Hi, we need one pair of robot legs for the control team, hung by the hips in a stand with the feet just clear of the floor. They write walking software and have nothing to run it on, so I want the first unit in their hands this term. We'd build about one a year. Human size, 0.9 to 1.15 m from hip joint to sole, five driven axes a leg. Thigh 55° forward and 15° back, 25° out and 8° in; leg turning 15° each way; knee 90°; ankle 15° each way. Thigh swing and knee should reach 180°/s, and a straight leg must hold at 55° for as long as we like. People will lean on the toes, so the ankle must hold 40 N m.

Someone will grab a foot and twist it, and that mustn't strip a gear. On a stop the legs should sink back, not drop. We want the force along each shank measured. Feet are ordinary prosthetic ones, size 25, with the standard pyramid adapter, and we'll swap them. Leave everything open to view; only trained people go near it, indoors.

Supply (48 V for the main motors), computer and stop button sit in a separate cabinet, on a cable that unplugs at the hips. At rest it has to fit 850 mm wide, 1,100 mm deep and 1.4 m high, on a concrete floor you may drill. Keep it under 50 kg in all, and the legs under 35 kg so two people can hang them. Aim for €30,000 in parts and machining, with no more than €300 of that in the stand.

The designer's answer:

## What the joints have to hold

The legs carry only themselves and a hand on the toes. I estimate 6.2 kg for a thigh, 2.6 kg for a shank with its actuator and 1 kg for a foot.

- Hip pitch, straight leg at 55°: (6.2 × 0.19 + 2.6 × 0.62 + 1.0 × 0.96) × 9.81 × sin 55° = 30 N m.
- Hip roll, 25° out: (6.2 × 0.23 + 2.6 × 0.66 + 1.0 × 1.0) × 9.81 × sin 25° = 17 N m.
- Knee, shank level: (2.6 × 0.25 + 1.0 × 0.59) × 9.81 = 12 N m.
- Toes pressed vertically: 40 N m at the ankle, and the same at knee and hip while the leg is upright.
- Yaw: its axis is upright, so weight gives no torque.

## Where the motors go

| Choice | Taken | Rejected, and why |
|---|---|---|
| Hip pitch and knee | 52 mm gearmotors along the thigh, with bevel gears | Gearmotors across the joints, centred on them: 209 mm long with their shafts. The leg centres are 254 mm apart, and 8° in moves a knee 57 mm, so 254 − 57 − 209 = −12 mm |
| Ankle | Linear actuator behind the shank, 0.8 kg | A 1.8 kg thigh gearmotor at the ankle adds about 8 N m at the hip, most of its margin |
| Yaw | Worm, 30 to 1 in one pair | Spur gears: a single pair of 30 to 1 with a 12-tooth pinion needs a 360-tooth wheel, 540 mm across at module 1.5, so it takes two pairs or more |
| Stand | Frame behind the legs, anchored | Side rails run forward past the feet: even at the full 850 mm width, a leg about 12° out strikes the 75 mm rail |
| Stand material | Pine, sawn and screwed | Aluminium profile: more money where the brief wants least |

A thigh of 368 mm along the motors and 55 mm across them measures 372 mm from hip to knee. With a 490 mm shank and 165 mm to the sole, the leg is 1,027 mm long.

## One drive module, four times

Each module is a 200 W, 66:1 gearmotor with a 2:1 bevel pair. At 210°/s, or 35 rpm, the motor turns at 35 × 2 × 66 = 4,620 rpm. The output is 40 N m rated and 85 N m for short spells.

At peak the teeth carry 85 / 0.027 = 3.1 kN, and 3.1 × tan 20° × sin 63.4° = 1.0 kN pushes the wheel away from its pinion. A cam follower on the pinion housing runs on the wheel's back and takes this against its 2.1 kN static rating, so the thigh plates do not. Two needle bearings hold the pinion. The modules sit on bulkheads between two 5 mm plates, 108 mm over both.

## Letting a twisted foot slip

The worm's lead angle is atan(1.5 / 19) = 4.5°, so a twisted foot cannot drive it back. The 30-tooth worm wheel therefore sits in a slip clutch set to 22 N m, above the drive's 17 N m peak.

At slip the tooth force is 2 × 22 / 0.045 = 978 N. A recess thins the rim under part of the 12 mm face, so I count 10 mm: 978 / (10 × 1.5 × 0.358) = 182 MPa. That calls for wrought aluminium bronze, about 400 MPa proof stress, to be confirmed by certificate. The worm is hardened and ground.

Those 978 N would also crush a finger drawn in between worm and wheel. A clear guard therefore covers both from above and in front, with 2 mm round the worm wheel and 3 mm over the yaw wheel below it. It is still to be tried with a test finger. One screw frees it for setting the clutch.

| Axis | Needed, N m | Rated / peak, N m | Carried by |
|---|---|---|---|
| Yaw | acceleration only | 6 / 17 | two 7905 bearings, back to back |
| Roll | 17, or with toes pressed 61 at 14° out | 42 / 64 | needle cup behind, F6902 in front |
| Pitch | 30, or with toes pressed 40 upright and 84 at 12° forward | 40 / 85 | two 6902 |
| Knee | 12, or with toes pressed 40 upright and 63 at 12° forward | 40 / 85 | two F6902 |
| Ankle | 40 | 44 / 67 | two F6900 |

Roll uses a 150 W, 113:1 gearmotor and a 19 to 57 spur pair. The ankle actuator gives 800 N rated and 1,200 N peak on a 60 mm lever, whose effective arm falls to 55.5 mm at 20°. It uses 41 mm of its 50 mm stroke.

## A stand that wants to tip

The hip axes lie 42 mm in front of the frame. Both raised to 65° tip it with roughly 80 N m, against some 55 N m from the stand's own weight. Toes pressed on both feet, up to the hips' peak torque, make it 2 × 85 + (294 + 2 × 205) × 0.042 = 200 N m. So two M10 anchors, 0.68 m behind the tipping edge, hold the sill to the floor; they pull (200 − 55) / 0.68 = 213 N between them, where each can take some kN.

In the same case the beam carries 2 × 85 N m + 704 N × 0.125 m = 258 N m where its brace meets it. At its screw holes the section is 31.4 × 89 mm, which gives 258,000 / 41,500 = 6.2 MPa, against a characteristic strength of 16 MPa for C16, a low grade of softwood.

## Making one a year

Nothing gets a mould or a die. Shapes suit saw, laser, lathe and mill.

| Pieces | Material | Process, and what it asks |
|---|---|---|
| Stand | pine | sawn, drilled; straight or mitred cuts |
| Pelvis plate | 5052-H32, 6 mm | laser, two bends; reliefs at the flange ends |
| Thigh plates | 6061-T6, 5 mm | laser; fitted holes reamed |
| Hip housings, yokes, knee forks, bulkheads, ankle stems and blocks | 7075-T6 | milled; radii in pockets |
| Worm brackets, motor steadies, box cases | 6061-T6 | milled |
| Bearing hubs, pinion bridges, yaw housings | 6061-T6 | turned, then drilled |
| Yaw wheels | 6061-T6 | turned, hobbed |
| Shafts, clutch hubs | 42CrMo4 | turned; journals ground |
| Roll wheels; roll pinions | 42CrMo4; 16MnCr5 | hobbed, hardened; bores ground |
| Shank tubes | 6061-T6 | drawn tube, ends bored |
| Shaft, ankle and eye spacers, end washers | stainless 303 | turned |
| Drive boards | FR4 | four-layer board |
| Worm guards | clear polycarbonate | milled from 35 mm slab, then polished |

Bought: gearmotors, actuators, bevel and worm sets, bearings, sensors, feet, and a pylon load cell for each shank, between its two 30 mm tubes.

## Fifty poles a leg

Each leg has one 50-pole socket on the pelvis. The hip and knee motors and hip sensors take 37 poles, leaving 13. An ankle motor driven from the cabinet would need about 16: six for phases, five for Hall sensors and five for the shank's sensors. So its drive sits in a box under the knee and takes nine, 46 in all. The loom hangs in a service loop past the hip, then runs down inside the thigh.

## Building and opening it

1. Screw the stand together, anchor it and bolt two cheeks to the beam.
2. Ream the yaw housings and worm brackets together with the pelvis plate.
3. Build hips, worm drives and bevel modules on the bench; bond and pin the shanks.
4. Lay down one thigh plate, add joints and modules, and close with the other.
5. Put the guards over the worms, lift each thigh into its hip and slide the roll shaft in from behind.
6. Slide the legs on to the beam from the front, put in four screws and plug in the looms.

For service, the thigh opens from the robot's left, and every motor unplugs.

## Check against the brief

| Target | Verdict |
|---|---|
| 0.9 to 1.15 m, five axes | Met: 1,027 mm, five |
| Feet just clear of the floor | Met: 1,042 − 1,027 = 15 mm under a straight leg |
| Thigh 55° forward, 15° back | Forward met: 65°. Back missed for a straight leg: the joint goes to 20°, but the front rail is in the way and must move back, and the toes must be lifted clear of the floor. With the knee well bent the foot passes over the rail |
| Thigh 25° out, 8° in | Met: 30° out, and 8° in one leg at a time; the joint goes to 10° in, but past about 9° the foot touches the other one hanging straight |
| Turn 15°, knee 90°, ankle 15° | Met: at least 20°, 100°, 20°, with the leg brought forward first; hanging straight, the toes meet the floor about 5° down and a bending knee brings the heel to the rail |
| 180°/s | 210°/s by rating; to be tested |
| Hold at 55° | Met by calculation for torque: 30 of 40 N m; the motor's heat in a long hold is to be measured |
| Ankle 40 N m | Met at the ankle: 44 N m at the worst end. Knee and hip are then at their full 40 N m rating with the leg upright; with a straight leg forward both are over it, for short spells only and up to about 12°, where 40 / 0.195 = 205 N on the toe tips gives the knee 40 + (205 × 0.49 + 12) × sin 12° = 63 N m and the hip 40 + (205 × 0.862 + 37) × sin 12° = 84 N m. Further forward the hip passes its 85 N m peak. Out to the side, with the toes 1.04 m from the roll axis, roll nears its 64 N m peak at about 14°: (205 × 1.04 + 41) × sin 14° = 61 N m. Both current limits must be low enough, as gear friction helps to hold, to let the leg sink before the gears suffer: to be tested |
| Twisted foot | Yaw teeth hold at 22 N m by calculation; slip to be measured. The other joints have no clutch: with the knee bent the twist goes into the roll gears, so these must be shown to give way below their 64 N m peak, or get a slip clutch too |
| Sink on a stop | To be tested: braking resistors in the cabinet |
| Shank force, foot swap | Force missed: the actuator bypasses the load cell, which reads 205 + 40 / 0.06 = 872 N for 205 N on the toes, so the cell must move above the actuator's clamp. Swap met: pyramid held by four set screws |
| Open to view | Missed at the drive boards, whose aluminium lids must become clear, with the rating plates moved off them. Otherwise only the worms are covered, by clear guards; the covers to come over the other gears are clear too |
| 48 V, unplugs at the hips | Met: two sockets |
| 850 × 1,100 × 1,400 mm | Met: 760 × 980 to 1,045 × about 1,210 mm, depending on how far forward the legs hang |
| 50 kg, legs 35 kg | To be weighed: 38 kg planned; the pieces add up to an estimated 44 kg, 30 kg of it legs |
| €30,000, stand €300 | Not costed, so quotes are needed before ordering; served by the pine stand, the repeated module, bought units and no tooling |
| First unit this term | Not shown: delivery times have to be asked for, and the changes, covers and tests named here come first |

Trade-offs, the first three still open:

- A straight leg's heel reaches 16 mm past the front rail's face, so with the rail on the legs stop about 1° short of straight. Four screws free it, but it must move back, out of the heels' swing.
- Software must keep heels off the rail, toes off the floor, the feet off each other and the rest of the stand, and a raised, inward-turned thigh off the beam. That can't rest on walking software under trial: the cabinet needs limits of its own, not yet worked out.
- I estimate that a full-speed stop loads the roll gearing to 61 N m, too close to its 64 N m peak for an estimate: its 12 ohm braking resistor must be raised, and the stop measured.
- The clutch depends on friction, so it is set by measured slip.
- No joint has a brake or seal.

For whenever anyone is within reach, a key switch in the cabinet holds all five axes to 3°/s, and the walking software can't lift it. The toes are at most 1.16, 1.15, 1.12, 0.75 and 0.26 m from the roll, yaw, pitch, knee and ankle axes, so even all five together move them at no more than 4.44 × 0.052 = 0.23 m/s, under the 0.25 m/s usual for teaching a robot by hand. The amplifiers keep the limit for hip and knee, the drive boards for the ankle; the boards read the switch from their logic feed, which it lowers from 24 V to 18 V. It doesn't slow the legs as they sink after a stop.

The roll and bevel gears have no guard, nor has the yaw wheel where it meets its sensor's pinion, which I don't accept, as hands come near: they all need clear covers, at some weight. Their shape has to be worked out, as they must clear the hip housing with the thigh raised, the loom behind it, the knee fork through its whole swing and the beam with the leg turned out. They aren't in the model that follows, nor are the new places of the front rail and load cells, the clear lids or any change to the hip drives, and I won't release the legs to your team until the covers, these changes and the cabinet's limits are in, the slow mode has been tested and the roll and pitch drives have been shown to give way unharmed.

design.py (build123d, millimetres) builds the pieces and their assembly, and ends with product, the parts list, where each made piece names the folder of its shop programs. Its other words: bodies: what moves as one, the first standing still; joins: how the copies of a body hold; joints: a tree, each at 0 in the pose drawn; loops: pins that close a linkage; couples: gears, screws, belts and cables; cables: drawn only; order: each copy with the way it comes from, and how far; show: about six seconds of the product at work; stands: false if it is held, hung or bolted down; mounted: what a wall, door or bench holds; yearly: how many are made in a year; spec: the ratings, loads, sizes and flows of such a product; drives: what moves each axis; tolerances: datums, sizes and fits that matter, by piece. Part 1 of 5:

FILE: design.py
"""Legs-only research biped, five driven axes a leg, hanging in its timber stand."""
import functools
import math
from collections import defaultdict

from build123d import *


# ---- Skeleton. The robot faces -Y; side -1 is its right leg, +1 its left.
PELVIS_Z = 1138  # underside of the pelvis plate, top of the beam
YAW_X = 102
HIP_GAP = 6  # between pelvis plate and hip housing
ROLL_OUT, ROLL_DROP = 25, 52  # roll axis from the yaw axis, and under the housing's top
PITCH_DROP = 38
THIGH_LENGTH, KNEE_AHEAD = 368, 55  # along and across the thigh's gearmotors
SHANK_LENGTH = 490
SOLE_DROP = 165
STRAIGHT = round(math.degrees(math.atan2(KNEE_AHEAD, THIGH_LENGTH)), 1)  # lean of the gearmotors in a straight leg
POSE = {-1: dict(yaw=-3, roll=-2.5, pitch=8, knee=-15, ankle=-1), 1: dict(yaw=8, roll=-4, pitch=8, knee=-10, ankle=-6)}
YAW_RANGE, ROLL_RANGE = (-20, 27), (-10, 30)  # inward, outward
PITCH_RANGE, KNEE_RANGE, ANKLE_RANGE = (-65, 20), (-8, 100), (-20, 20)  # from the straight leg; + swings back
OVERRUN = 2  # degrees from each end of a hip or knee range to its hard stop

# ---- Fits and fasteners
PRESS, SLIP, LEAD_IN = 0.02, 0.04, 0.5  # on diameter, off the shaft; chamfer
DOWEL_GRIP, SEAT_GRIP, NEEDLE_GRIP = 0.02, 0.01, 0.03  # undersize reamers for dowels; in aluminium, N7 for ball bearings and R6 for drawn cups
EDGE_BREAK = 0.3  # milled on the plates that are too long for the tumbler
DOWEL_POSITION = 0.02  # of a pair of dowel holes that are reamed in one set-up
BACKLASH = 0.08  # off each spur gear's tooth
PITCH = {3: 0.5, 4: 0.7, 5: 0.8, 6: 1, 8: 1.25, 10: 1.5}
CLEAR = {3: 3.4, 4: 4.5, 5: 5.5, 6: 6.6, 10: 11}
CAP_HEAD = {3: (5.5, 3, 2.5), 4: (7, 4, 3), 5: (8.5, 5, 4), 6: (10, 6, 5)}  # across, high, key
BUTTON_HEAD = {3: (5.7, 1.65, 2), 4: (7.6, 2.2, 2.5), 5: (9.5, 2.75, 3), 6: (10.5, 3.3, 4)}
SUNK_HEAD_M5 = 11.2
# bore, outside, width, inner ring's shoulder, flange, flange's thickness
BEARINGS = {"7905": (25, 42, 9, 31, 0, 0), "708": (8, 22, 7, 12.4, 0, 0), "6902": (15, 28, 7, 19.2, 0, 0),
            "F6902": (15, 28, 7, 19.2, 30.5, 1.5), "F6900": (10, 22, 6, 14.2, 25, 1.5)}
NEEDLE_BORE, NEEDLE_D, NEEDLE_W = 20, 26, {"HK2010": 10, "HK2016": 16}  # drawn cups, running on hardened journals
SHAFT_D, SEAT_D, SPACER_D, SPACER_LENGTH = 15, 28, 19, 4.5  # roll, pitch and knee
END_WASHER_D, END_WASHER_T = 20, 3
KEY_W, KEYSEAT_DEPTH, KEYWAY_TO = 5, 3, 9.8  # DIN 6885 on a 15 shaft
WHEEL_KEY_W, WHEEL_KEYSEAT_DEPTH, WHEEL_KEYWAY_TO = 6, 3.5, 13.8  # DIN 6885 on a 22 shaft
MOTOR_KEYWAY = (4, 7.8)  # DIN 6885 on a 12 shaft
ROLL_PINION_KEYWAY = (MOTOR_KEYWAY[0] + 0.06, MOTOR_KEYWAY[1])  # DIN 6885 sliding fit, D10: it still takes the key after hardening
SENSOR_D, SENSOR_T, SENSOR_EAR, SENSOR_TURN = 30, 6, 19, 45  # hollow-shaft potentiometer
ROLL_SENSOR_D, ROLL_SENSOR_EAR, ROLL_SENSOR_EAR_T, SENSOR_SOCKET_H = 35, 21.5, 2, 4
PLUGS = {"Motor": (10, 4.5, 6, 6), "Sensor": (6, 2.5, 3.5, 4)}  # the nose's width, height and depth, and the length of the grip

# ---- Stand
TIMBER_T, TIMBER_W, RAIL_H = 38, 89, 75
STAND_W, STAND_FRONT, POST_Y = 760, 42, 720
POST_TOP, BEAM_FRONT = 1180, -205
STAND_REAR = POST_Y + TIMBER_W / 2
POST_H, SILL_LENGTH = POST_TOP - TIMBER_T, STAND_W - 2 * TIMBER_T
BEAM_LENGTH, RAIL_LENGTH = STAND_REAR - BEAM_FRONT, STAND_REAR - STAND_FRONT - TIMBER_T
KNEE_BRACE_TIP = 125
BRACE_RUN, KNEE_BRACE_RUN = STAND_W / 2 - 1.5 * TIMBER_T, STAND_REAR - KNEE_BRACE_TIP
BRACE_SKEW, BRACE_HEAD_Y, BRACE_FOOT_Y = 22, 12, -165  # the side braces have their feet forward, and carry the robot's overhang into the side rails
CORNER_SCREW_Z, SCREW_PAIR, SILL_SCREW_Y, BRACE_SCREW_IN, BRACE_TOE_T = (19, 56), (-20, 20), (-26, 0, 26), 30, 12
WOOD_SCREW_D, COUNTERBORE_D, PILOT_D, PILOT_DEPTH, BRACE_PILOT_DEPTH = 6, 14, 4.5, 62, 71
BEAM_BOLT_Z = (PELVIS_Z - 22, PELVIS_Z - 67)
BRACE_BOLT_Z = PELVIS_Z - TIMBER_W - (POST_Y - KNEE_BRACE_TIP) + 63
BEAM_SCREW_Y = (KNEE_BRACE_TIP + 70, KNEE_BRACE_TIP + 105)
ANCHOR_X, ANCHOR_TOP = 200, 54  # the sill is anchored to the floor, against the pull of legs stretched forward
CHEEK_T, CHEEK_LENGTH, CHEEK_H, CHEEK_NOTCH = 10, 90, 76, (26, 5)  # either side of the beam, under the pelvis plate
CHEEK_SCREW_Y, CHEEK_SCREW_Z, CHEEK_SCREW_SINK, CHEEK_WINDOW = 24, (-24, -60), 7, (28, 48)
PELVIS_SCREW_X, PELVIS_SCREW_Y = (TIMBER_T + CHEEK_T) / 2, 37

# ---- Pelvis and yaw drive
PLATE_T, PLATE_BEND_R = 6, 9
PLATE_LENGTH, PLATE_END_W, PLATE_W = 324, 152, 184
FLANGE_LENGTH, FLANGE_H = 190, 26
RELIEF_R = 3  # at each end of a flange
PLATE_CORNERS = (60, 25)
YAW_HOUSING_D, YAW_BARREL_D, YAW_FLANGE_T, YAW_HOUSING_H, YAW_LIP_D = 80, 54, 8, 20, 37
YAW_SCREW_R, YAW_SCREW_TURN, YAW_DOWEL_TURN = 34, 0, 90
YAW_FOOT_D, YAW_FOOT_T, YAW_FOOT_SCREW_R, YAW_PILOT_D = 56, 5, 21, 20
YAW_SHAFT_BORE, YAW_SHAFT_BORE_Z = 14, 21  # hollow from below, to save weight
YAW_SHIM_T = 0.2
YAW_SEAT_DEPTH = 2 * BEARINGS["7905"][2] + YAW_SHIM_T
YAW_KEY_Z, YAW_KEY_LENGTH = 43.5, 25  # over the hip housing's top
YAW_STOP_R, YAW_STOP_D = 43.5, 6  # a pin in the hip housing, in a slot of the pelvis plate
YAW_MODULE, YAW_TEETH, SENSOR_TEETH = 1.5, 68, 20
YAW_WHEEL_Z, YAW_WHEEL_H, YAW_RIM_BORE, YAW_HUB_D, YAW_WEB = 2, 24, 86, 30, (21, 24)  # over the plate's top
YAW_WINDOW_D, YAW_WINDOW_R, YAW_WINDOWS = 12, 34, 6  # round holes in the wheel's web
COLLAR_D, COLLAR_Z, COLLAR_T = 50, 25.5, 6.5
SPRING_BORE, SPRING_D, SPRING_T, SPRING_H = 20.4, 40, 2.25, 2.5  # disc spring DIN 2093 A 40, set from 3.15 high to 6.3 kN
CLUTCH_SLEEVE_D, CLUTCH_D, CLUTCH_Z, CLUTCH_FLANGE_T, CLUTCH_TAKE_UP = 24, 36, 46, 3, 1.5
CLUTCH_THREAD, CLUTCH_PITCH, CLUTCH_NUT_D, CLUTCH_NUT_H, CLUTCH_NUT_SLOT = 12, 1, 22, 5.4, (3, 2)  # slots for a KM 1 socket
CLUTCH_NUT_Z = CLUTCH_Z + CLUTCH_FLANGE_T
YAW_SHAFT_TOP, YAW_THREAD_LENGTH, YAW_THREAD_RUNOUT = HIP_GAP + PLATE_T + CLUTCH_NUT_Z + 7, 7 + CLUTCH_TAKE_UP, 2
WORM_TEETH, WORM_PITCH_D, WORM_Z, WORM_LENGTH, WORM_WHEEL_W = 30, 19, 44, 30, 12
WORM_OFFSET = (WORM_PITCH_D + YAW_MODULE * WORM_TEETH) / 2
WORM_TURN = 20  # of the worm drives in plan
WORM_SPAN, WORM_ARM_T, WORM_ARM_R, WORM_PIN_X = 48, 10, 14, 18.5
WORM_LIP_D, WORM_THREAD = 18, 15
WORM_TIP = 1 - WORM_SPAN / 2 - WORM_ARM_T - WORM_THREAD
WORM_WALL, WORM_WALL_H, WORM_ARM_SLOPE = (55, 67), WORM_Z - WORM_ARM_R, 30
WORM_SCREW_X, WORM_SCREW_SINK, WORM_DOWELS = (-18, 0, 18), 9, [(-9, 61), (38.5, 60.5)]
WORM_WALL_MID = sum(WORM_WALL) / 2
GUARD_T, GUARD_D, GUARD_Z, GUARD_RIM_Y, GUARD_BACK_Y = 2.5, 57, 29, 20, 53  # clear guard over the worm and its wheel
GUARD_FOOT_W, GUARD_FOOT_T, GUARD_SCREW_X, GUARD_ROOF_Z = 46, 3, 9, WORM_Z + WORM_ARM_R + 0.1
MOUNT_X, MOUNT_T, MOUNT_R, MOUNT_PAD_Y, MOUNT_SCREW_Y, MOUNT_SCREW_Z = 56, 8, 21, (44, 58), 51, (7, 19)
COUPLING_D, COUPLING_LENGTH, COUPLING_HUB, COUPLING_X = 19, 22, 7.5, 35.5
YAW_SENSOR_TURN, YAW_SENSOR_SCREW, SENSOR_PINION_Z = -35, 7, 15
SENSOR_PINION_H, SENSOR_HUB_D = (10, 17), 18  # teeth, over all
YAW_SENSOR_R = YAW_MODULE * (YAW_TEETH + SENSOR_TEETH) / 2
GROMMET_X, GROMMET_HOLE, CLINCH_HOLE = 36, 20, 6.4
CONNECTOR_W, CONNECTOR_LENGTH, CONNECTOR_H, CONNECTOR_R, CONNECTOR_FOOT_W, CONNECTOR_SCREW_Y = 42, 72, 22, 6.5, 24, 41
SUB_D_LENGTH, SUB_D_W, SUB_D_LOCKS, SUB_D_X = 52.8, 11.1, 61.1, 12  # D-sub DD-50, one for each leg, spaced for hoods up to 23 thick

# ---- Gearmotors: gearhead across and long, motor across, length over all, end cap, pilot, screw circle, screw, shaft across and long, ratio, bright flange
GEARMOTORS = {"Yaw": dict(head=36, head_length=30, can=35, length=102, cap=7, pilot=22, circle=28, screw=3, shaft=6, reach=14, ratio=5.8, flange=5),
              "Roll": dict(head=42, head_length=58, can=40, length=132, cap=9, pilot=28, circle=35, screw=4, shaft=12, reach=34.5, ratio=113, flange=0),
              "Thigh": dict(head=52, head_length=76, can=50, length=180, cap=5, pilot=32, circle=40, screw=5, shaft=12, reach=29, ratio=66, flange=27)}
# Seams between the gear stages and at the end shields, from the gearhead's face
SEAMS = {"Yaw": ((8,), (38,)), "Roll": ((12, 27, 42), (64,)), "Thigh": ((14, 25, 36), (104, 164))}
YAW_BAND, BRUSH_CAP_D, BRUSH_CAP_H = (79, 81), 8, 2.5

# ---- Hip housing and roll drive
HIP_W, HIP_LENGTH, HIP_H, HIP_SIDE_H = 104, 108, 74, 40
HIP_TOP_T, HIP_SIDE_T, HIP_END_T, HIP_POCKET_R = 8, 5, 10, 8.5
ROLL_MODULE, ROLL_PINION_TEETH, ROLL_WHEEL_TEETH, ROLL_FACE, ROLL_GEAR_Y = 1.25, 19, 57, 16, 62
ROLL_RECESS, ROLL_RECESS_DEPTH, ROLL_RECESS_R, ROLL_HUB_D = (36, 60), 11, 1, (32, 36)
ROLL_SEAT_D, ROLL_SHRINK, ROLL_HEAD_D, ROLL_HEAD_T, ROLL_SHOULDER_Y, ROLL_FLOAT = 22, 0.04, 28, 3, 29, 0.2
ROLL_STOP_R, ROLL_STOP_D = 24, 8  # a pin in the rear wall, in a slot of the roll wheel
SHAFT_CAP_LENGTH, SHAFT_CAP_SEAT, SHAFT_CAP_SINK = 18, 4, 7
ROLL_CENTRES, ROLL_MOTOR_RISE = ROLL_MODULE * (ROLL_PINION_TEETH + ROLL_WHEEL_TEETH) / 2, 28  # mm, degrees
ROLL_MOTOR_OUT = ROLL_OUT - ROLL_CENTRES * math.cos(math.radians(ROLL_MOTOR_RISE))
ROLL_MOTOR_DROP = ROLL_DROP - ROLL_CENTRES * math.sin(math.radians(ROLL_MOTOR_RISE))
ROLL_JOURNAL_END, HARD_CORNER_R = 27.5, 0.5  # the pinion's hub; inside corners of hardened pieces
BRIDGE_D, BRIDGE_H, BRIDGE_LIP, BRIDGE_BORE, BRIDGE_FLAT, BRIDGE_DOWEL_R, BRIDGE_DOWEL_TURNS = 44, 37, 2, 28, 9, 18, (135, 225)
RING_D, RING_T, RING_SPIGOT_D, RING_SCREW_R, RING_SCREW_TURN = 58, 4, 43, 25.2, 45
YOKE_W, YOKE_R, YOKE_LENGTH, YOKE_END_W, YOKE_END_LENGTH, YOKE_BARREL_H = 19, 19, 76, 28, 11, 28

# ---- Thigh
THIGH_INSIDE, THIGH_PLATE_T = 98, 5
BEVEL_MODULE, BEVEL_PINION_TEETH, BEVEL_WHEEL_TEETH, BEVEL_FACE, BEVEL_SHIFT = 2.5, 13, 26, 12, 0.3
WHEEL_SPIGOT_D, WHEEL_SEAT_DEPTH, WHEEL_SCREW_R, WHEEL_BACK, WHEEL_HUB_END = 20, 3.5, 14, 22.5, 34
WHEEL_BACK_D = 56  # ground flat, as the back-up roller's track
STOP_T, STOP_R, STOP_HUB_R, STOP_HORN, STOP_HORN_W = 6, 30, 18.5, 35, 8  # on each bevel wheel's back
HUB_D, HUB_T, HUB_PILOT_D, HUB_SCREW_R, HUB_SCREW_TURN, HUB_SCREW_SINK = 48, 10.5, 14, 19, 15, 3.5
HUB_RECESS_D, HUB_SHIM_T = 22, 0.3  # the two shims are picked to set the mesh and leave 0.05 of end float
HUB_FLOOR = HUB_T - BEARINGS["6902"][2] - HUB_SHIM_T
TIE_D, TIE_SCREW, TIE_THREAD = 9, 5, 14  # through the pitch shaft, from hub to hub
BULKHEAD_Z, BULKHEAD_T, BULKHEAD_W, BULKHEAD_SCREW_Y = 77, 10, 48, 15  # from the joint's axis
BULKHEAD_H, BULKHEAD_POCKET_D = 18, 53  # its depth either side of the gearhead
PINION_SPACER_D, PINION_SPACER_H = 52, 22
NOSE_D, NOSE_Z, NOSE_LIP, NOSE_FLANGE_T, THRUST_WASHER_D, THRUST_WASHER_T = 31, 38.5, 2, 5, 30, 3
FINGER_X, FINGER_W, FINGER_Z = (23, 34), 18, 28.5  # behind the bevel wheel, where it meshes
ROLLER_D, ROLLER_W, ROLLER_PLATE_T, ROLLER_HEAD_D, ROLLER_REACH = 12, 7, 1.2, 9.8, 9.5  # cam follower CFS 6, on the finger's end
ROLLER_STUD_D, ROLLER_STUD_LENGTH, ROLLER_SHANK = 6, 12, 6
ROLLER_X = WHEEL_BACK + ROLLER_D / 2
SHOULDER_D, SHOULDER_LENGTH, SHOULDER_THREAD = 6, 10, 9.5  # ISO 7379 screws, fitted in plate and bulkhead
STEADY_T, STEADY_OUT, STEADY_IN, STEADY_SCREW_Y = 8, 33, 28, (11, 27)
STEADY_BORE = GEARMOTORS["Thigh"]["can"] + 2 * 1.4  # lined with 2 mm foam, squeezed by 30%
KNEE_STEADY_Z, HIP_STEADY_Z = -127, -225
CABLE_HOLE_X, CABLE_HOLE_D = 36, 14
LOOM_D, LOOM_CLIP_Z, LOOM_CLIP_OUT = 10.2, -36, 9  # where the hip's loom crosses the inner plate's rear edge
KNEE_SPIGOT_D, PITCH_SHAFT_BORE = 12, TIE_D + 1
SPARE_HOLE_D, SPARE_HOLE_R, SPARE_HOLE_TURNS = 5, 27, (115, 160)  # two empty holes ahead of the knee
# The plate's outline from the hip axis: rearward, upward, corner radius
THIGH_OUTLINE = [(38, 12, 4), (38, -18, 3), (30, -18, 3), (22, -79, 14), (63, -101, 36), (6, -386, 46), (-101, -386, 38),
                 (-107, -215, 900), (-102, -98, 52), (-41, -73, 14), (-33, 3, 12), (-18, 26, 20), (16, 26, 20)]
THIGH_WINDOWS = [
    [(17, -96), (17, -122), (-14, -122)], [(9, -95), (-43, -95), (-23, -122)], [(-49, -98), (-32, -122), (-57, -122)],
    [(18, -132), (18, -167), (-16, -132)], [(-23, -134), (-23, -172), (14, -172)],
    [(-31, -134), (-31, -172), (-74, -172)], [(-38, -132), (-80, -169), (-80, -136)],
    [(14, -178), (-23, -178), (-23, -218)], [(18, -183), (18, -219), (-16, -219)],
    [(-31, -178), (-74, -178), (-31, -218)], [(-80, -181), (-80, -220), (-38, -220)],
    [(4, -232), (4, -262), (-19, -232)], [(-25, -232), (-31, -232), (-76, -277), (2, -277), (2, -268)], [(-37, -229), (-80, -229), (-80, -272)],
    [(-3, -295), (-3, -333), (-16, -333), (-46, -301), (-46, -295)], [(-52, -303), (-80, -303), (-80, -333), (-24, -333)]]
WINDOW_R = 2.5

# ---- Knee and shank, from the knee axis
FORK_W, FORK_CHEEK_T, FORK_R, FORK_BASE_Z, FORK_BASE_T, FORK_ROOT_R = 86, 8, 25, -42, 8, 3
KNEE_YOKE_BASE, KNEE_YOKE_BASE_T, KNEE_SCREW_XY, KNEE_PILOT_D, KNEE_DOWEL_X = 44, 8, 14.5, 12, 16
LEAD_CLIP_XY, LEAD_CLIP_REACH = (28, 18), 9  # under the fork's base
SOCKET_D, SOCKET_T = 50, 6
SPLICE = (23, 0, -280), (0, 1, -0.4)  # its place and direction
TUBE_D, TUBE_WALL, SPIGOT_LENGTH, GLUE_GAP = 30, 2.5, 30, 0.1  # 30 mm prosthetic pylon
TUBE_BORE, TUBE_SEAT_D, TUBE_SEAT_DEPTH = TUBE_D - 2 * TUBE_WALL, 26, SPIGOT_LENGTH + 1  # both ends are bored to H8
SPIGOT_D, SPIGOT_BORE = TUBE_SEAT_D - GLUE_GAP, 16
TUBE_TOP = FORK_BASE_Z - FORK_BASE_T - SOCKET_T
CELL_Z, CELL_H, STEM_H = -355, 25, 40
UPPER_TUBE_LENGTH, LOWER_TUBE_LENGTH = TUBE_TOP - CELL_Z, SHANK_LENGTH + CELL_Z - CELL_H - STEM_H
ACTUATOR_Y, ACTUATOR_Z, EYE_W, PIN_D = 68, -175, 11.8, 8
CLAMP_W, CLAMP_H, CLAMP_GAP, CLAMP_SCREW_X, CLAMP_SCREW_Z, CAP_R, CAP_EAR_T = 60, 26, 1, 22, 6.5, 20, 14
LINER_D, LINER_LENGTH = TUBE_BORE - 0.3, 50  # with a bond line that takes up the drawn bore's scatter
ARM_W, ARM_SLOT, CLAMP_BODY_T = 28, 12, 16
TUBE_TIE_Z, TUBE_TIE_REACH = {-1: -180, 1: -222}, 18  # from the actuator's eye; to the middle of the lead that it holds
ACTUATOR_MOTOR_W, ACTUATOR_TUBE_D, ACTUATOR_ROD_D, SCREW_LEAD = 44, 28, 14, 2
LEVER, STEM_W, STEM_R, STEM_HEAD_H, STEM_COLLAR_D, ANKLE_PIN_D = 60, 38, 17, 22, 32, 10
ANKLE_SPACER_D, ANKLE_SLEEVE_COLLAR = 14, (21.6, 4)
ANKLE_SLEEVE_LENGTH = STEM_W - 2 * (BEARINGS["F6900"][2] - BEARINGS["F6900"][5])
BLOCK_W, BLOCK_CHEEK_T, BLOCK_BASE_Z, BLOCK_BASE_T, ADAPTER_XY = 60, 5, -30, 8, 18  # four-hole prosthetic adapter, M6 on 36 square
BLOCK_OUTLINE = [(72, 14, 1), (-30, 14, 12), (-30, BLOCK_BASE_Z, 6), (27, BLOCK_BASE_Z, 3), (31, -14, 8.5), (72, -14, 1)]
BLOCK_POCKET_R = 6.5
PYRAMID_Z, SET_SCREW_TILT = -54, 15
HEEL, FOOT_RIM_Z = 58, 72  # heel behind the ankle; the shell's rim over the sole
# Rows of a right foot: from the heel, outer side, inner side, sole, top
FOOT_ROWS = [(0, -7, 7, 20, 52), (4, -18, 18, 8, 78), (14, -27, 27, 2, 94), (35, -32, 32, 0, 102), (62, -33, 33, 1, 102), (90, -34, 33, 3, 88),
             (118, -37, 33, 5, 63), (148, -41, 36, 3, 48), (178, -44, 41, 0, 36), (200, -43, 42, 1, 29)]
TOE_ROWS, SMOOTH_ROWS = [(216, -35, 40, 4, 24), (227, -17, 37, 8, 20)], [(222, -35, 39, 3, 25), (240, -20, 34, 6, 22), (250, -4, 27, 9, 19), (254, 8, 19, 12, 17)]
TOES = [(229, 27, 14, 24, 13), (231, 7, 13, 21, 8.5), (226, -8, 12, 20, 8), (218, -22, 11, 19, 7.5), (207, -35, 10, 17, 7)]  # middle, half length, radius

# ---- Ankle drive box
BOX_W, BOX_DEPTH, BOX_WALL, BOX_FLOOR, BOX_Z, BOX_SCREW_XY, BOX_POST_R = 70, 32, 3, 4, -87, 30, 5
BOX_BRACKET_T, BOX_BRACKET_TOP, BOX_SHELF, BOX_BRACKET_SCREW_X = 4, -39, 33, 26
BOX_BACK_SCREW_X, BOX_BACK_SCREW_Z = 26, (-12, 12)
BOX_GROOVE_Z, BOX_GROOVE_W, BOX_GROOVE_DEPTH = (15, 25), 5, 1  # between the ribs across the case's top
LID_T, LID_LIP = 1.5, 8
BOARD_W, BOARD_NOTCH, BOARD_T, BOARD_HOLE_X, BOARD_HOLE_Y, BOARD_Z = 60, 6, 1.6, 20, 26, 8
DRIVER_X, DRIVER_Y, GAP_PAD = -11, (15.5, 4, -7.5), (12, 34)  # the three half bridges, and the pad that cools them
# Side, height, width and thickness of each socket: the narrower, the thicker, so that no plug enters another's socket
PORT_Z, PLUG_OUT, PORTS = 20, 5.5, {"actuator": (-1, -6, 18, 8), "supply": (1, 10, 15, 9), "load cell": (1, -12, 10, 10), "knee": (-1, 16, 8, 11)}
HEADERS = {"motor": ("actuator", -21, 4), "feedback": ("actuator", -20, -17.5), "knee": ("knee", -21.5, 17),
           "power": ("supply", 20.5, 16), "bus": ("supply", 20, 1.5), "load cell": ("load cell", 20, -17)}

UP, DOWN = (Align.CENTER, Align.CENTER, Align.MIN), (Align.CENTER, Align.CENTER, Align.MAX)
CUT = Mode.SUBTRACT


# ---------------------------------------------------------------- features
def on(point, normal, x=None):
    """A place on a face, with Z pointing out of it."""
    return Plane(point, x_dir=x, z_dir=normal).location


def polar(radius, angle):
    return radius * math.cos(math.radians(angle)), radius * math.sin(math.radians(angle))


def circle_of(radius, count, start=0):
    return [polar(radius, start + 360 * k / count) for k in range(count)]


def square_of(half):
    return [(half, half), (-half, half), (-half, -half), (half, -half)]


def rod(d, z0, z1, mode=Mode.ADD):
    with Locations((0, 0, z0)):
        Cylinder(d / 2, z1 - z0, align=UP, mode=mode)


def bore(d, depth):
    Cylinder(d / 2, depth, align=DOWN, mode=CUT)


def tapped(d, depth):
    """A blind thread, with the tap drill three pitches deeper."""
    bore(d, depth)
    bore(d - PITCH[d], depth + 3 * PITCH[d])


def lead_in(depth_d, size=LEAD_IN):
    """Chamfers the mouth of a bore."""
    Cone(depth_d / 2, depth_d / 2 + size, size, align=DOWN, mode=CUT)


def sunk(d, head):
    Cone(d / 2, head / 2, (head - d) / 2, align=DOWN, mode=CUT)


def outline(corners, plane=Plane.XY):
    """A sketch through corners (x, y) or (x, y, radius)."""
    with BuildSketch() as sketch:
        points = [c[:2] for c in corners]
        area = sum(a[0] * b[1] - a[1] * b[0] for a, b in zip(points, points[1:] + points[:1]))
        Polygon(*(points if area > 0 else points[::-1]), align=None)
        for x, y, *radius in corners:
            if radius and radius[0]:
                fillet(sketch.vertices().sort_by_distance((x, y, 0))[0], radius[0])
    return plane * sketch.sketch


def half_section(*corners):
    """The half section of a turned piece through (diameter, z) or (diameter, z, chamfer)."""
    points = []
    for before, (d, z, *size), after in zip(corners[-1:] + corners[:-1], corners, corners[1:] + corners[:1]):
        here = Vector(d / 2, z)
        points += [here + (Vector(c[0] / 2, c[1]) - here).normalized() * size[0] for c in (before, after)] if size else [here]
    return outline([(p.X, p.Y) for p in points], Plane.XZ)


def keyway(width, to, z0, z1, corner=0):
    extrude(outline([(0, -width / 2), (to, -width / 2, corner), (to, width / 2, corner), (0, width / 2)], Plane.XY.offset(z0)), z1 - z0, mode=CUT)


def key_shape(length, width, x, z):
    """The round-ended outline of a key along Z, standing on the plane at x."""
    with BuildSketch(Plane.YZ.offset(x)) as sketch:
        with Locations((0, z)):
            SlotOverall(length, width, rotation=90)
    return sketch.sketch


def stop_slot(radius, pin, limits, middle):
    """The arc in which a stop pin runs through a joint's range and its overrun, about the angle given."""
    sweep_angle = limits[1] - limits[0] + 2 * OVERRUN - 2 * math.degrees(0.1 / radius)
    with BuildSketch() as sketch:
        with BuildLine():
            path = CenterArc((0, 0), radius, middle - sweep_angle / 2, sweep_angle)
        SlotArc(path, pin + 0.2)
    return sketch.sketch


def keyed(width, height):
    """The section of a plug's nose, with one corner cut off as its key."""
    x, y = width / 2, height / 2
    return outline([(-x, -y), (x, -y), (x, y - 1), (x - 1, y), (-x, y)])


def plug_socket(place, width, height, depth, *_):
    extrude(place * keyed(width, height), -depth, mode=CUT)


def seam(d, z):
    revolve(half_section((d, z - 0.4), (d, z + 0.4), (d - 0.8, z)), mode=CUT)


def flank(module, teeth, backlash, shift=0):
    """Radius and half angle of a 20 degree involute tooth at root, base, middle and tip; shift is a share of the module."""
    pitch_r, thickness = module * teeth / 2, module * (math.pi / 2 + 2 * shift * math.tan(math.radians(20))) - backlash
    base, root, tip = pitch_r * math.cos(math.radians(20)), pitch_r - (1.25 - shift) * module, pitch_r + (1 + shift) * module
    involute = lambda r: math.tan(a := math.acos(min(base / r, 1))) - a
    half = lambda r: thickness / (2 * pitch_r) + involute(pitch_r) - involute(r)
    start = max(base, root)
    return [(r, half(r)) for r in ([root] if root < base - 0.05 else []) + [start, (start + tip) / 2 - 0.15 * module, tip]]


def toothed(teeth, side, place):
    """A gear's outline with a tooth on +X. place turns a radius and two angles into a point."""
    edges = []
    for k in range(teeth):
        turn, step = 2 * math.pi * k / teeth, 2 * math.pi / teeth
        rise, fall = [place(r, turn, -a) for r, a in side], [place(r, turn, a) for r, a in side[::-1]]
        if len(side) == 4:
            edges += [Edge.make_line(*rise[:2]), Edge.make_line(*fall[-2:])]
        edges += [Edge.make_three_point_arc(*rise[-3:]), Edge.make_line(rise[-1], fall[0]), Edge.make_three_point_arc(*fall[:3]),
                  Edge.make_line(fall[-1], place(side[0][0], turn + step, -side[0][1]))]
    return Face(Wire(edges))


def spur(module, teeth, z=0, backlash=BACKLASH):
    return toothed(teeth, flank(module, teeth, backlash), lambda r, turn, a: Vector(r * math.cos(turn + a), r * math.sin(turn + a), z))


def bevel(teeth, mate):
    """A bevel gear's teeth as a cone from the apex at the origin, and the heel's and toe's tip and root as (diameter, z)."""
    cone = math.atan2(teeth, mate)
    length, virtual = BEVEL_MODULE * math.hypot(teeth, mate) / 2, teeth / math.cos(cone)
    back = lambda r: (r * math.cos(cone), length / math.cos(cone) - r * math.sin(cone))
    side = flank(BEVEL_MODULE, virtual, 0.12, math.copysign(BEVEL_SHIFT, mate - teeth))

    def section(z):
        def place(r, turn, a):
            radius, height = back(r)
            return Vector(*polar(radius * z / height, math.degrees(turn + a / math.cos(cone))), z)
        return toothed(teeth, side, place)

    heel = [(2 * back(r)[0], back(r)[1]) for r in (side[-1][0] + 0.5, side[0][0] - 0.5)]
    toe = [(d * (1 - BEVEL_FACE / length), z * (1 - BEVEL_FACE / length)) for d, z in heel]
    return Solid.make_loft([section(z).outer_wire() for z in (toe[0][1] - 1, heel[1][1] + 1)], ruled=True), heel, toe


def oval(x, y0, y1, z0, z1):
    """A section of a foot: round above, flat below."""
    mid = z0 + 0.35 * (z1 - z0)
    bend = lambda v, power: math.copysign(abs(v) ** (2 / power), v)
    points = []
    for k in range(20):
        c, s = math.cos(math.pi * k / 10), math.sin(math.pi * k / 10)
        power, high = (2.3, z1 - mid) if s > 0 else (3, mid - z0)
        points.append(Vector(x, (y0 + y1) / 2 + (y1 - y0) / 2 * bend(c, power), mid + high * bend(s, power)))
    return Wire([Edge.make_spline(points, periodic=True, parameters=list(range(21)))])


def wood_hole(depth=TIMBER_T):
    bore(WOOD_SCREW_D, depth)
    sunk(WOOD_SCREW_D, 2 * WOOD_SCREW_D)


# ---------------------------------------------------------------- stand
def make_front_rail():
    """Along X, with its outer face toward -Y."""
    with BuildPart() as rail:
        Box(STAND_W, TIMBER_T, RAIL_H, align=UP)
        with Locations(*[on((s * (STAND_W - TIMBER_T) / 2, -TIMBER_T / 2, z), (0, -1, 0)) for s in (-1, 1) for z in CORNER_SCREW_Z]):
            wood_hole()
    return rail.part


def make_left_rail():
    """Along Y, with the sill's middle at y = 0."""
    front = TIMBER_W / 2 - RAIL_LENGTH
    with BuildPart() as rail:
        with Locations((0, front + RAIL_LENGTH / 2, 0)):
            Box(TIMBER_T, RAIL_LENGTH, RAIL_H, align=UP)
        with Locations(*[on((0, front, z), (0, -1, 0)) for z in CORNER_SCREW_Z]):
            bore(PILOT_D, PILOT_DEPTH)
        with Locations(*[on((TIMBER_T / 2, y, TIMBER_T / 2), (1, 0, 0)) for y in SILL_SCREW_Y]):
            wood_hole()
        with Locations(*[(0, BRACE_FOOT_Y + y, RAIL_H + BRACE_TOE_T) for y in SCREW_PAIR]):
            bore(PILOT_D, BRACE_PILOT_DEPTH)
    return rail.part


def make_right_rail():
    with BuildPart() as rail:
        add(mirror(make_left_rail(), about=Plane.YZ, mode=Mode.PRIVATE))
    return rail.part


def brace_screws(side, foot):
    """The heads of the screws through a side brace, at its foot or its top, from the floor under the sill's middle."""
    if foot:
        return [Pos(side * (STAND_W - TIMBER_T) / 2, BRACE_FOOT_Y + y, RAIL_H + BRACE_TOE_T) for y in SCREW_PAIR]
    run = polar(BRACE_SCREW_IN, 45)[0]
    return [on((side * (1.5 * TIMBER_T + run), y, RAIL_H + BRACE_RUN - run), (side, 0, 1)) for y in SCREW_PAIR]


def make_sill():
    """Lies flat between the side rails, and carries the posts."""
    with BuildPart() as sill:
        Box(SILL_LENGTH, TIMBER_W, TIMBER_T, align=UP)
        with Locations(*[on((s * SILL_LENGTH / 2, y, TIMBER_T / 2), (s, 0, 0)) for s in (-1, 1) for y in SILL_SCREW_Y]):
            bore(PILOT_D, PILOT_DEPTH)
        with Locations(*[on((s * TIMBER_T, y, 0), (0, 0, -1)) for s in (-1, 1) for y in SCREW_PAIR]):
            wood_hole()
        with Locations((-ANCHOR_X, 0, TIMBER_T), (ANCHOR_X, 0, TIMBER_T)):
            bore(CLEAR[10], TIMBER_T)
    return sill.part


POST_PLACE = Pos(TIMBER_T, 0, TIMBER_T)


def make_post():
    """Its brace lies against the +X face."""
    with BuildPart() as post:
        Box(TIMBER_T, TIMBER_W, POST_H, align=UP)
        with Locations(*[on((TIMBER_T / 2, 0, z - TIMBER_T), (1, 0, 0)) for z in (*BEAM_BOLT_Z, BRACE_BOLT_Z)]):
            bore(CLEAR[10], TIMBER_T)
        with Locations(*[on((0, y, 0), (0, 0, -1)) for y in SCREW_PAIR]):
            bore(PILOT_D, PILOT_DEPTH)
        with Locations(*[POST_PLACE.inverse() * place for place in brace_screws(1, False)]):
            bore(PILOT_D, BRACE_PILOT_DEPTH)
    return post.part


BRACE_SLOPE, KNEE_BRACE_LENGTH = BRACE_RUN * math.sqrt(2), KNEE_BRACE_RUN * math.sqrt(2)


def brace_place(side):
    """From the floor under the sill's middle."""
    return Rot(0, 0, 90 - 90 * side) * Pos(1.5 * TIMBER_T, side * BRACE_HEAD_Y, RAIL_H + BRACE_RUN) * Rot(0, 45, 0) * Rot(0, 0, -side * BRACE_SKEW)


def make_left_brace():
    """Along X from its head, with its upper face at z = 0. One mitre lies against a post, the other on a side rail."""
    stand = brace_place(1).inverse()
    with BuildPart() as brace:
        with Locations((BRACE_SLOPE / 2, 0, 0)):
            Box(2 * BRACE_SLOPE, RAIL_H, TIMBER_T, align=DOWN)
        split(bisect_by=Plane(stand * on((1.5 * TIMBER_T, 0, 0), (1, 0, 0))))
        split(bisect_by=Plane(stand * Pos(0, 0, RAIL_H)))
        with Locations(*[stand * place for foot in (False, True) for place in brace_screws(1, foot)]):
            wood_hole()
        with Locations(*[stand * place for place in brace_screws(1, True)]):
            rod(COUNTERBORE_D, 0, TIMBER_T, CUT)
            Cone(0, COUNTERBORE_D / 2, 0.3 * COUNTERBORE_D, align=DOWN, mode=CUT)  # the drill's point
    return brace.part


def make_right_brace():
    with BuildPart() as brace:
        add(mirror(make_left_brace(), about=Plane.XZ, mode=Mode.PRIVATE))
    return brace.part


def make_beam():
    """Along Y, with its top at z = 0 and the yaw axes at y = 0."""
    with BuildPart() as beam:
        with Locations((0, BEAM_FRONT + BEAM_LENGTH / 2, 0)):
            Box(TIMBER_T, BEAM_LENGTH, TIMBER_W, align=DOWN)
        with Locations(*[on((TIMBER_T / 2, POST_Y, z - PELVIS_Z), (1, 0, 0)) for z in BEAM_BOLT_Z]):
            bore(CLEAR[10], TIMBER_T)
        with Locations(*[(0, y, 0) for y in BEAM_SCREW_Y]):
            bore(CLEAR[6], TIMBER_W)
            sunk(CLEAR[6], 12)
        with Locations(*[on((TIMBER_T / 2, s * CHEEK_SCREW_Y, z), (1, 0, 0)) for s in (-1, 1) for z in CHEEK_SCREW_Z]):
            bore(CLEAR[6], TIMBER_T)
    return beam.part


def make_beam_cheek():
    """Lies on the beam's side, x = 0, flush with its top. Two are screwed to each other through the beam, and carry the pelvis plate"""
    y, (notch, depth) = CHEEK_LENGTH / 2, CHEEK_NOTCH
    half = [(notch / 2, -depth, 4.5), (notch / 2, 0), (y, 0), (y, -CHEEK_H, 8)]
    with BuildPart() as cheek:
        extrude(outline(half + [(-c[0], *c[1:]) for c in half[::-1]], Plane.YZ), CHEEK_T)
        with BuildSketch(Plane.YZ):
            with Locations((0, sum(CHEEK_SCREW_Z) / 2)):
                RectangleRounded(*CHEEK_WINDOW, 10)
        extrude(amount=CHEEK_T, mode=CUT)
        with Locations(*[on((CHEEK_T, CHEEK_SCREW_Y, z), (1, 0, 0)) for z in CHEEK_SCREW_Z]):
            bore(CLEAR[6], CHEEK_T)
            bore(11, CHEEK_SCREW_SINK)
        with Locations(*[on((CHEEK_T, -CHEEK_SCREW_Y, z), (1, 0, 0)) for z in CHEEK_SCREW_Z]):
            bore(6, CHEEK_T)
        with Locations(*[(CHEEK_T / 2, s * PELVIS_SCREW_Y, 0) for s in (-1, 1)]):
            tapped(6, 16)
    return cheek.part


KNEE_BRACE_PLACE = Pos(0, KNEE_BRACE_TIP, PELVIS_Z - TIMBER_W) * Rot(-45, 0, 0)


def make_knee_brace():
    """Along Y from its tip under the beam, mitred 45 degrees at both ends."""
    length = KNEE_BRACE_LENGTH
    with BuildPart() as brace:
        extrude(outline([(0, 0), (length, 0), (length - TIMBER_W, TIMBER_W), (TIMBER_W, TIMBER_W)], Plane.YZ), TIMBER_T / 2, both=True)
        with Locations(KNEE_BRACE_PLACE.inverse() * on((TIMBER_T / 2, POST_Y, BRACE_BOLT_Z), (1, 0, 0))):
            bore(CLEAR[10], TIMBER_T)
        with Locations(*[KNEE_BRACE_PLACE.inverse() * Pos(0, y, PELVIS_Z - TIMBER_W) for y in BEAM_SCREW_Y]):
            bore(PILOT_D, 53)
    return brace.part


# ---------------------------------------------------------------- pelvis and yaw drive
def yaw_base(side):
    """On the pelvis plate's top, over a yaw axis, with X toward the beam. The two sides are half a turn apart."""
    return Rot(0, 0, 90 + 90 * side) * Pos(-YAW_X, 0, PLATE_T)


def pelvis_holes():
    """(x, y, diameter) of the plate's holes."""
    holes = [(x * PELVIS_SCREW_X, y * PELVIS_SCREW_Y, CLEAR[6]) for x, y in square_of(1)] + [(s * GROMMET_X, 0, GROMMET_HOLE) for s in (-1, 1)]
    holes += [(0, s * CONNECTOR_SCREW_Y, 3) for s in (-1, 1)]
    one = [(Pos(), YAW_LIP_D)] + [(Pos(*p), CLEAR[5]) for p in circle_of(YAW_SCREW_R, 6, YAW_SCREW_TURN)]
    one += [(Pos(*p), 4 - DOWEL_GRIP) for p in circle_of(YAW_SCREW_R, 2, YAW_DOWEL_TURN)]
    one += [(Rot(0, 0, WORM_TURN) * Pos(x, WORM_WALL_MID), CLINCH_HOLE) for x in WORM_SCREW_X]
    one += [(Rot(0, 0, WORM_TURN) * Pos(*p), 5 - DOWEL_GRIP) for p in WORM_DOWELS]
    one += [(Rot(0, 0, YAW_SENSOR_TURN) * Pos(YAW_SENSOR_R, s * YAW_SENSOR_SCREW), CLEAR[3]) for s in (-1, 1)]
    return holes + [((p := (yaw_base(side) * place).position).X, p.Y, d) for side in (-1, 1) for place, d in one]


def pelvis_outline(flange_y):
    """The plate's flat, with its flanges reaching to flange_y."""
    x, y, f, (large, small) = PLATE_LENGTH / 2, PLATE_END_W / 2, FLANGE_LENGTH / 2, PLATE_CORNERS
    half = [(f, y), (f, flange_y), (-f, flange_y), (-f, y), (-x, y, small), (-x, -y, large)]
    reliefs = [Pos(u * (f + RELIEF_R), v * y) * Face(Wire.make_circle(RELIEF_R)) for u, v in square_of(1)]
    return outline(half + [(-c[0], -c[1], *c[2:]) for c in half]) - reliefs


def yaw_stop_slots():
    return [yaw_base(side) * stop_slot(YAW_STOP_R, YAW_STOP_D, YAW_RANGE, 180) for side in (-1, 1)]


def make_pelvis_plate():
    y, r = PLATE_W / 2, PLATE_BEND_R
    with BuildPart() as plate:
        extrude(pelvis_outline(y - PLATE_T - r), PLATE_T)
        channel = [(y, 0, r + PLATE_T), (y, FLANGE_H), (y - PLATE_T, FLANGE_H), (y - PLATE_T, PLATE_T, r)]
        extrude(outline(channel + [(-c[0], *c[1:]) for c in channel[::-1]], Plane.YZ), FLANGE_LENGTH / 2, both=True)
        for hole_x, hole_y, d in pelvis_holes():
            with Locations((hole_x, hole_y, PLATE_T)):
                bore(d, PLATE_T)
        for slot in yaw_stop_slots():
            extrude(slot, PLATE_T, dir=(0, 0, -1), mode=CUT)
    return plate.part


def make_yaw_housing():
    """Clamps the two yaw bearings between its lip and a shim on the pelvis plate, which is picked 0.05 thicker than the gap"""
    seat, depth = BEARINGS["7905"][1] - SEAT_GRIP, YAW_SEAT_DEPTH
    with BuildPart() as housing:
        revolve(half_section((seat, 0, LEAD_IN), (YAW_HOUSING_D, 0, LEAD_IN), (YAW_HOUSING_D, YAW_FLANGE_T, LEAD_IN), (YAW_BARREL_D, YAW_FLANGE_T),
                             (YAW_BARREL_D, YAW_HOUSING_H, LEAD_IN), (YAW_LIP_D, YAW_HOUSING_H), (YAW_LIP_D, depth), (seat, depth)))
        with Locations(*circle_of(YAW_SCREW_R, 6, YAW_SCREW_TURN)):
            Cylinder(5 / 2, YAW_FLANGE_T, align=UP, mode=CUT)
        with Locations(*circle_of(YAW_SCREW_R, 2, YAW_DOWEL_TURN)):
            Cylinder((4 - DOWEL_GRIP) / 2, YAW_FLANGE_T, align=UP, mode=CUT)
    return housing.part

def make_yaw_shaft():
    """Stands on the hip housing's top. Its journal ends 0.8 short of the inner rings, so the yaw wheel always clamps them.
    Its thread runs on into the clutch hub, so the nut bears on the spring's stack alone"""
    journal, shoulder_z, neck_z = BEARINGS["7905"][0] + PRESS / 2, HIP_GAP + PLATE_T + YAW_SHIM_T, YAW_SHAFT_TOP - YAW_THREAD_LENGTH - YAW_THREAD_RUNOUT
    journal_top, end = shoulder_z + 2 * BEARINGS["7905"][2] - 0.8, SHAFT_D - SLIP
    with BuildPart() as shaft:
        revolve(half_section((0, -4), (YAW_PILOT_D - SLIP, -4, LEAD_IN), (YAW_PILOT_D - SLIP, 0), (YAW_FOOT_D, 0, LEAD_IN), (YAW_FOOT_D, YAW_FOOT_T, LEAD_IN),
                             (28, YAW_FOOT_T), (28, shoulder_z), (journal, shoulder_z), (journal, journal_top, LEAD_IN), (end, journal_top),
                             (end, neck_z, LEAD_IN), (CLUTCH_THREAD, neck_z), (CLUTCH_THREAD, YAW_SHAFT_TOP, 0.7), (0, YAW_SHAFT_TOP)))
        rod(YAW_SHAFT_BORE, -4, YAW_SHAFT_BORE_Z, CUT)
        with Locations(*[(x, y, YAW_FOOT_T) for x, y in circle_of(YAW_FOOT_SCREW_R, 6, 30)]):
            bore(CLEAR[5], YAW_FOOT_T)
            sunk(CLEAR[5], SUNK_HEAD_M5)
        extrude(key_shape(YAW_KEY_LENGTH + 0.1, KEY_W, SHAFT_D / 2 - KEYSEAT_DEPTH, YAW_KEY_Z), KEY_W, mode=CUT)
    return shaft.part


def make_yaw_wheel():
    """Covers the yaw bearings and turns the angle sensor. z = 0 is the pelvis plate's top."""
    top, (under, over), hub_z = YAW_WHEEL_Z + YAW_WHEEL_H, YAW_WEB, YAW_SEAT_DEPTH
    with BuildPart() as wheel:
        extrude(spur(YAW_MODULE, YAW_TEETH, YAW_WHEEL_Z), YAW_WHEEL_H, dir=(0, 0, 1))
        rod(YAW_RIM_BORE, YAW_WHEEL_Z, under, CUT)
        rod(YAW_RIM_BORE, over, top, CUT)
        rod(YAW_HUB_D, hub_z, under)
        rod(SHAFT_D, hub_z, over, CUT)
        keyway(KEY_W, KEYWAY_TO, hub_z, over)
        with Locations(*[(x, y, over) for x, y in circle_of(YAW_WINDOW_R, YAW_WINDOWS)]):
            bore(YAW_WINDOW_D, over - under)
    return wheel.part


def make_yaw_collar():
    """The slip clutch's pressure plate, which slides on the key; the disc spring lies in its recess."""
    floor = YAW_WEB[1] + SPRING_H - COLLAR_Z
    with BuildPart() as collar:
        revolve(half_section((SHAFT_D, floor, LEAD_IN), (SPRING_D + 0.4, floor), (SPRING_D + 0.4, 0), (COLLAR_D, 0), (COLLAR_D, COLLAR_T, LEAD_IN), (SHAFT_D, COLLAR_T)))
        keyway(KEY_W, KEYWAY_TO, 0, COLLAR_T)
    return collar.part


def make_clutch_hub():
    """The worm wheel turns on its sleeve, and is squeezed between its flange, at z = 0, and the yaw collar.
    The nut is turned down, 0.4 to 0.7 of a turn from snug, until it slips at 22 N m, so a swinging leg cannot break the self-locking worm"""
    sleeve, end = CLUTCH_SLEEVE_D - SLIP, COLLAR_Z + COLLAR_T + CLUTCH_TAKE_UP - CLUTCH_Z
    with BuildPart() as hub:
        revolve(half_section((SHAFT_D, end, LEAD_IN), (sleeve, end, LEAD_IN), (sleeve, 0), (CLUTCH_D, 0), (CLUTCH_D, CLUTCH_FLANGE_T, LEAD_IN), (SHAFT_D, CLUTCH_FLANGE_T)))
        keyway(KEY_W, KEYWAY_TO, end, CLUTCH_FLANGE_T)
    return hub.part


def make_sensor_pinion():
    face, top = SENSOR_PINION_H
    with BuildPart() as pinion:
        extrude(spur(YAW_MODULE, SENSOR_TEETH), face, dir=(0, 0, 1))
        rod(SENSOR_HUB_D, face, top)
        rod(6, 0, top, CUT)
        with Locations(on((SENSOR_HUB_D / 2, 0, (face + top) / 2), (1, 0, 0))):
            bore(3, SENSOR_HUB_D / 2)
    return pinion.part


def make_worm_bracket():
    """A wall behind the yaw wheel, with two arms that reach over it. The yaw axis is at the origin, the worm lies along X."""
    (inner, outer), (pad_in, pad_out), r, reach = WORM_WALL, MOUNT_PAD_Y, WORM_ARM_R, WORM_SPAN / 2 + WORM_ARM_T
    (dy, dz), seat = polar(r, 90 - WORM_ARM_SLOPE), BEARINGS["708"][1] - SEAT_GRIP
    shoulder = WORM_Z + dz - (outer - WORM_OFFSET - dy) * math.tan(math.radians(WORM_ARM_SLOPE))
    arm = [(WORM_OFFSET, WORM_WALL_H), (outer, WORM_WALL_H), (outer, shoulder, 6), (WORM_OFFSET + dy, WORM_Z + dz)]
    with BuildPart() as bracket:
        extrude(outline([(-reach, inner), (reach, inner, 6.5), (reach + 11, pad_in, 3), (MOUNT_X, pad_in), (MOUNT_X, pad_out), (reach + 4, outer, 3), (-reach, outer)]), WORM_WALL_H)
        for x in (-reach, WORM_SPAN / 2):
            extrude(outline(arm, Plane.YZ.offset(x)), WORM_ARM_T)
            with Locations(on((x, WORM_OFFSET, WORM_Z), (1, 0, 0))):
                Cylinder(r, WORM_ARM_T, align=UP)
        with Locations(*[on((s * reach, WORM_OFFSET, WORM_Z), (s, 0, 0)) for s in (-1, 1)]):
            bore(WORM_LIP_D, WORM_ARM_T)
            bore(seat, BEARINGS["708"][2])
            lead_in(seat, 0.3)
        with Locations(*[(x, y, WORM_WALL_H) for x, y in WORM_DOWELS]):
            bore(5 + DOWEL_GRIP, WORM_WALL_H)
        with Locations(*[(x, WORM_WALL_MID, WORM_WALL_H) for x in WORM_SCREW_X]):
            bore(CLEAR[5], WORM_WALL_H)
            bore(9, WORM_SCREW_SINK)
        with Locations((GUARD_SCREW_X, WORM_WALL_MID, WORM_WALL_H)):
            tapped(3, 6)
        with Locations(*[on((MOUNT_X, MOUNT_SCREW_Y, z), (1, 0, 0)) for z in MOUNT_SCREW_Z]):
            tapped(4, 9)
    return bracket.part


def make_worm_guard():
    """Stands on the worm bracket's wall, between its arms. The rim goes round the worm wheel, and the roof lies over the arms."""
    side, front, foot_top = WORM_SPAN / 2 + WORM_ARM_T, -GUARD_D / 2, WORM_WALL_H + GUARD_FOOT_T
    with BuildPart() as guard:
        rod(GUARD_D, GUARD_Z, GUARD_ROOF_Z)
        rod(GUARD_D - 2 * GUARD_T, GUARD_Z, GUARD_ROOF_Z, CUT)
        with Locations((0, GUARD_RIM_Y, GUARD_Z)):
            Box(GUARD_D, GUARD_D, GUARD_ROOF_Z - GUARD_Z, align=(Align.CENTER, Align.MIN, Align.MIN), mode=CUT)
        extrude(outline([(side, GUARD_BACK_Y, 2), (-side, GUARD_BACK_Y, 2), (-side, front, 20), (side, front, 20)], Plane.XY.offset(GUARD_ROOF_Z)), GUARD_T)
        extrude(outline([(GUARD_BACK_Y - GUARD_T, WORM_WALL_H), (WORM_WALL[1] - 1, WORM_WALL_H), (WORM_WALL[1] - 1, foot_top), (GUARD_BACK_Y, foot_top, 1),
                         (GUARD_BACK_Y, GUARD_ROOF_Z), (GUARD_BACK_Y - GUARD_T, GUARD_ROOF_Z)], Plane.YZ), GUARD_FOOT_W / 2, both=True)
        with Locations((GUARD_SCREW_X, WORM_WALL_MID, foot_top)):
            bore(CLEAR[3], GUARD_FOOT_T)
    return guard.part


def make_motor_mount():
    """Carries the yaw gearmotor, whose axis is Z; X points away from the yaw axis, Y up."""
    motor, r, foot = GEARMOTORS["Yaw"], MOUNT_R, MOUNT_PAD_Y[1] - WORM_OFFSET
    with BuildPart() as mount:
        extrude(outline([(-r, 0), (-r, -WORM_Z, 2), (foot, -WORM_Z, 2), (foot, -20, 6), polar(r, 15)]), MOUNT_T)
        rod(2 * r, 0, MOUNT_T)
        with Locations((0, 0, MOUNT_T)):
            bore(motor["pilot"], MOUNT_T)
            lead_in(motor["pilot"])
            with Locations(*circle_of(motor["circle"] / 2, 4, 45)):
                bore(CLEAR[3], MOUNT_T)
            with Locations(*[(MOUNT_SCREW_Y - WORM_OFFSET, z - WORM_Z) for z in MOUNT_SCREW_Z]):
                bore(CLEAR[4], MOUNT_T)
    return mount.part


def make_worm_shaft():
    """The worm's middle is at the origin. The nut on its M6 tip draws the two angular-contact bearings to its collar; the stub takes the coupling."""
    d, reach, stub, end = BEARINGS["708"][0] - PRESS / 2, WORM_SPAN / 2 + WORM_ARM_T, 6 - SLIP / 2, COUPLING_X + COUPLING_HUB
    with BuildPart() as shaft:
        revolve(half_section((0, WORM_TIP), (6, WORM_TIP, 0.6), (6, 1 - reach), (d, 1 - reach, LEAD_IN), (d, reach), (12, reach), (12, COUPLING_X), (stub, COUPLING_X), (stub, end, LEAD_IN), (0, end)))
        with Locations((stub / 2, 0, COUPLING_X + 1)):
            Box(1, stub, COUPLING_HUB, align=UP, mode=CUT)
        with Locations(on((d, 0, WORM_PIN_X), (1, 0, 0))):
            bore(3, 2 * d)
    return shaft.part
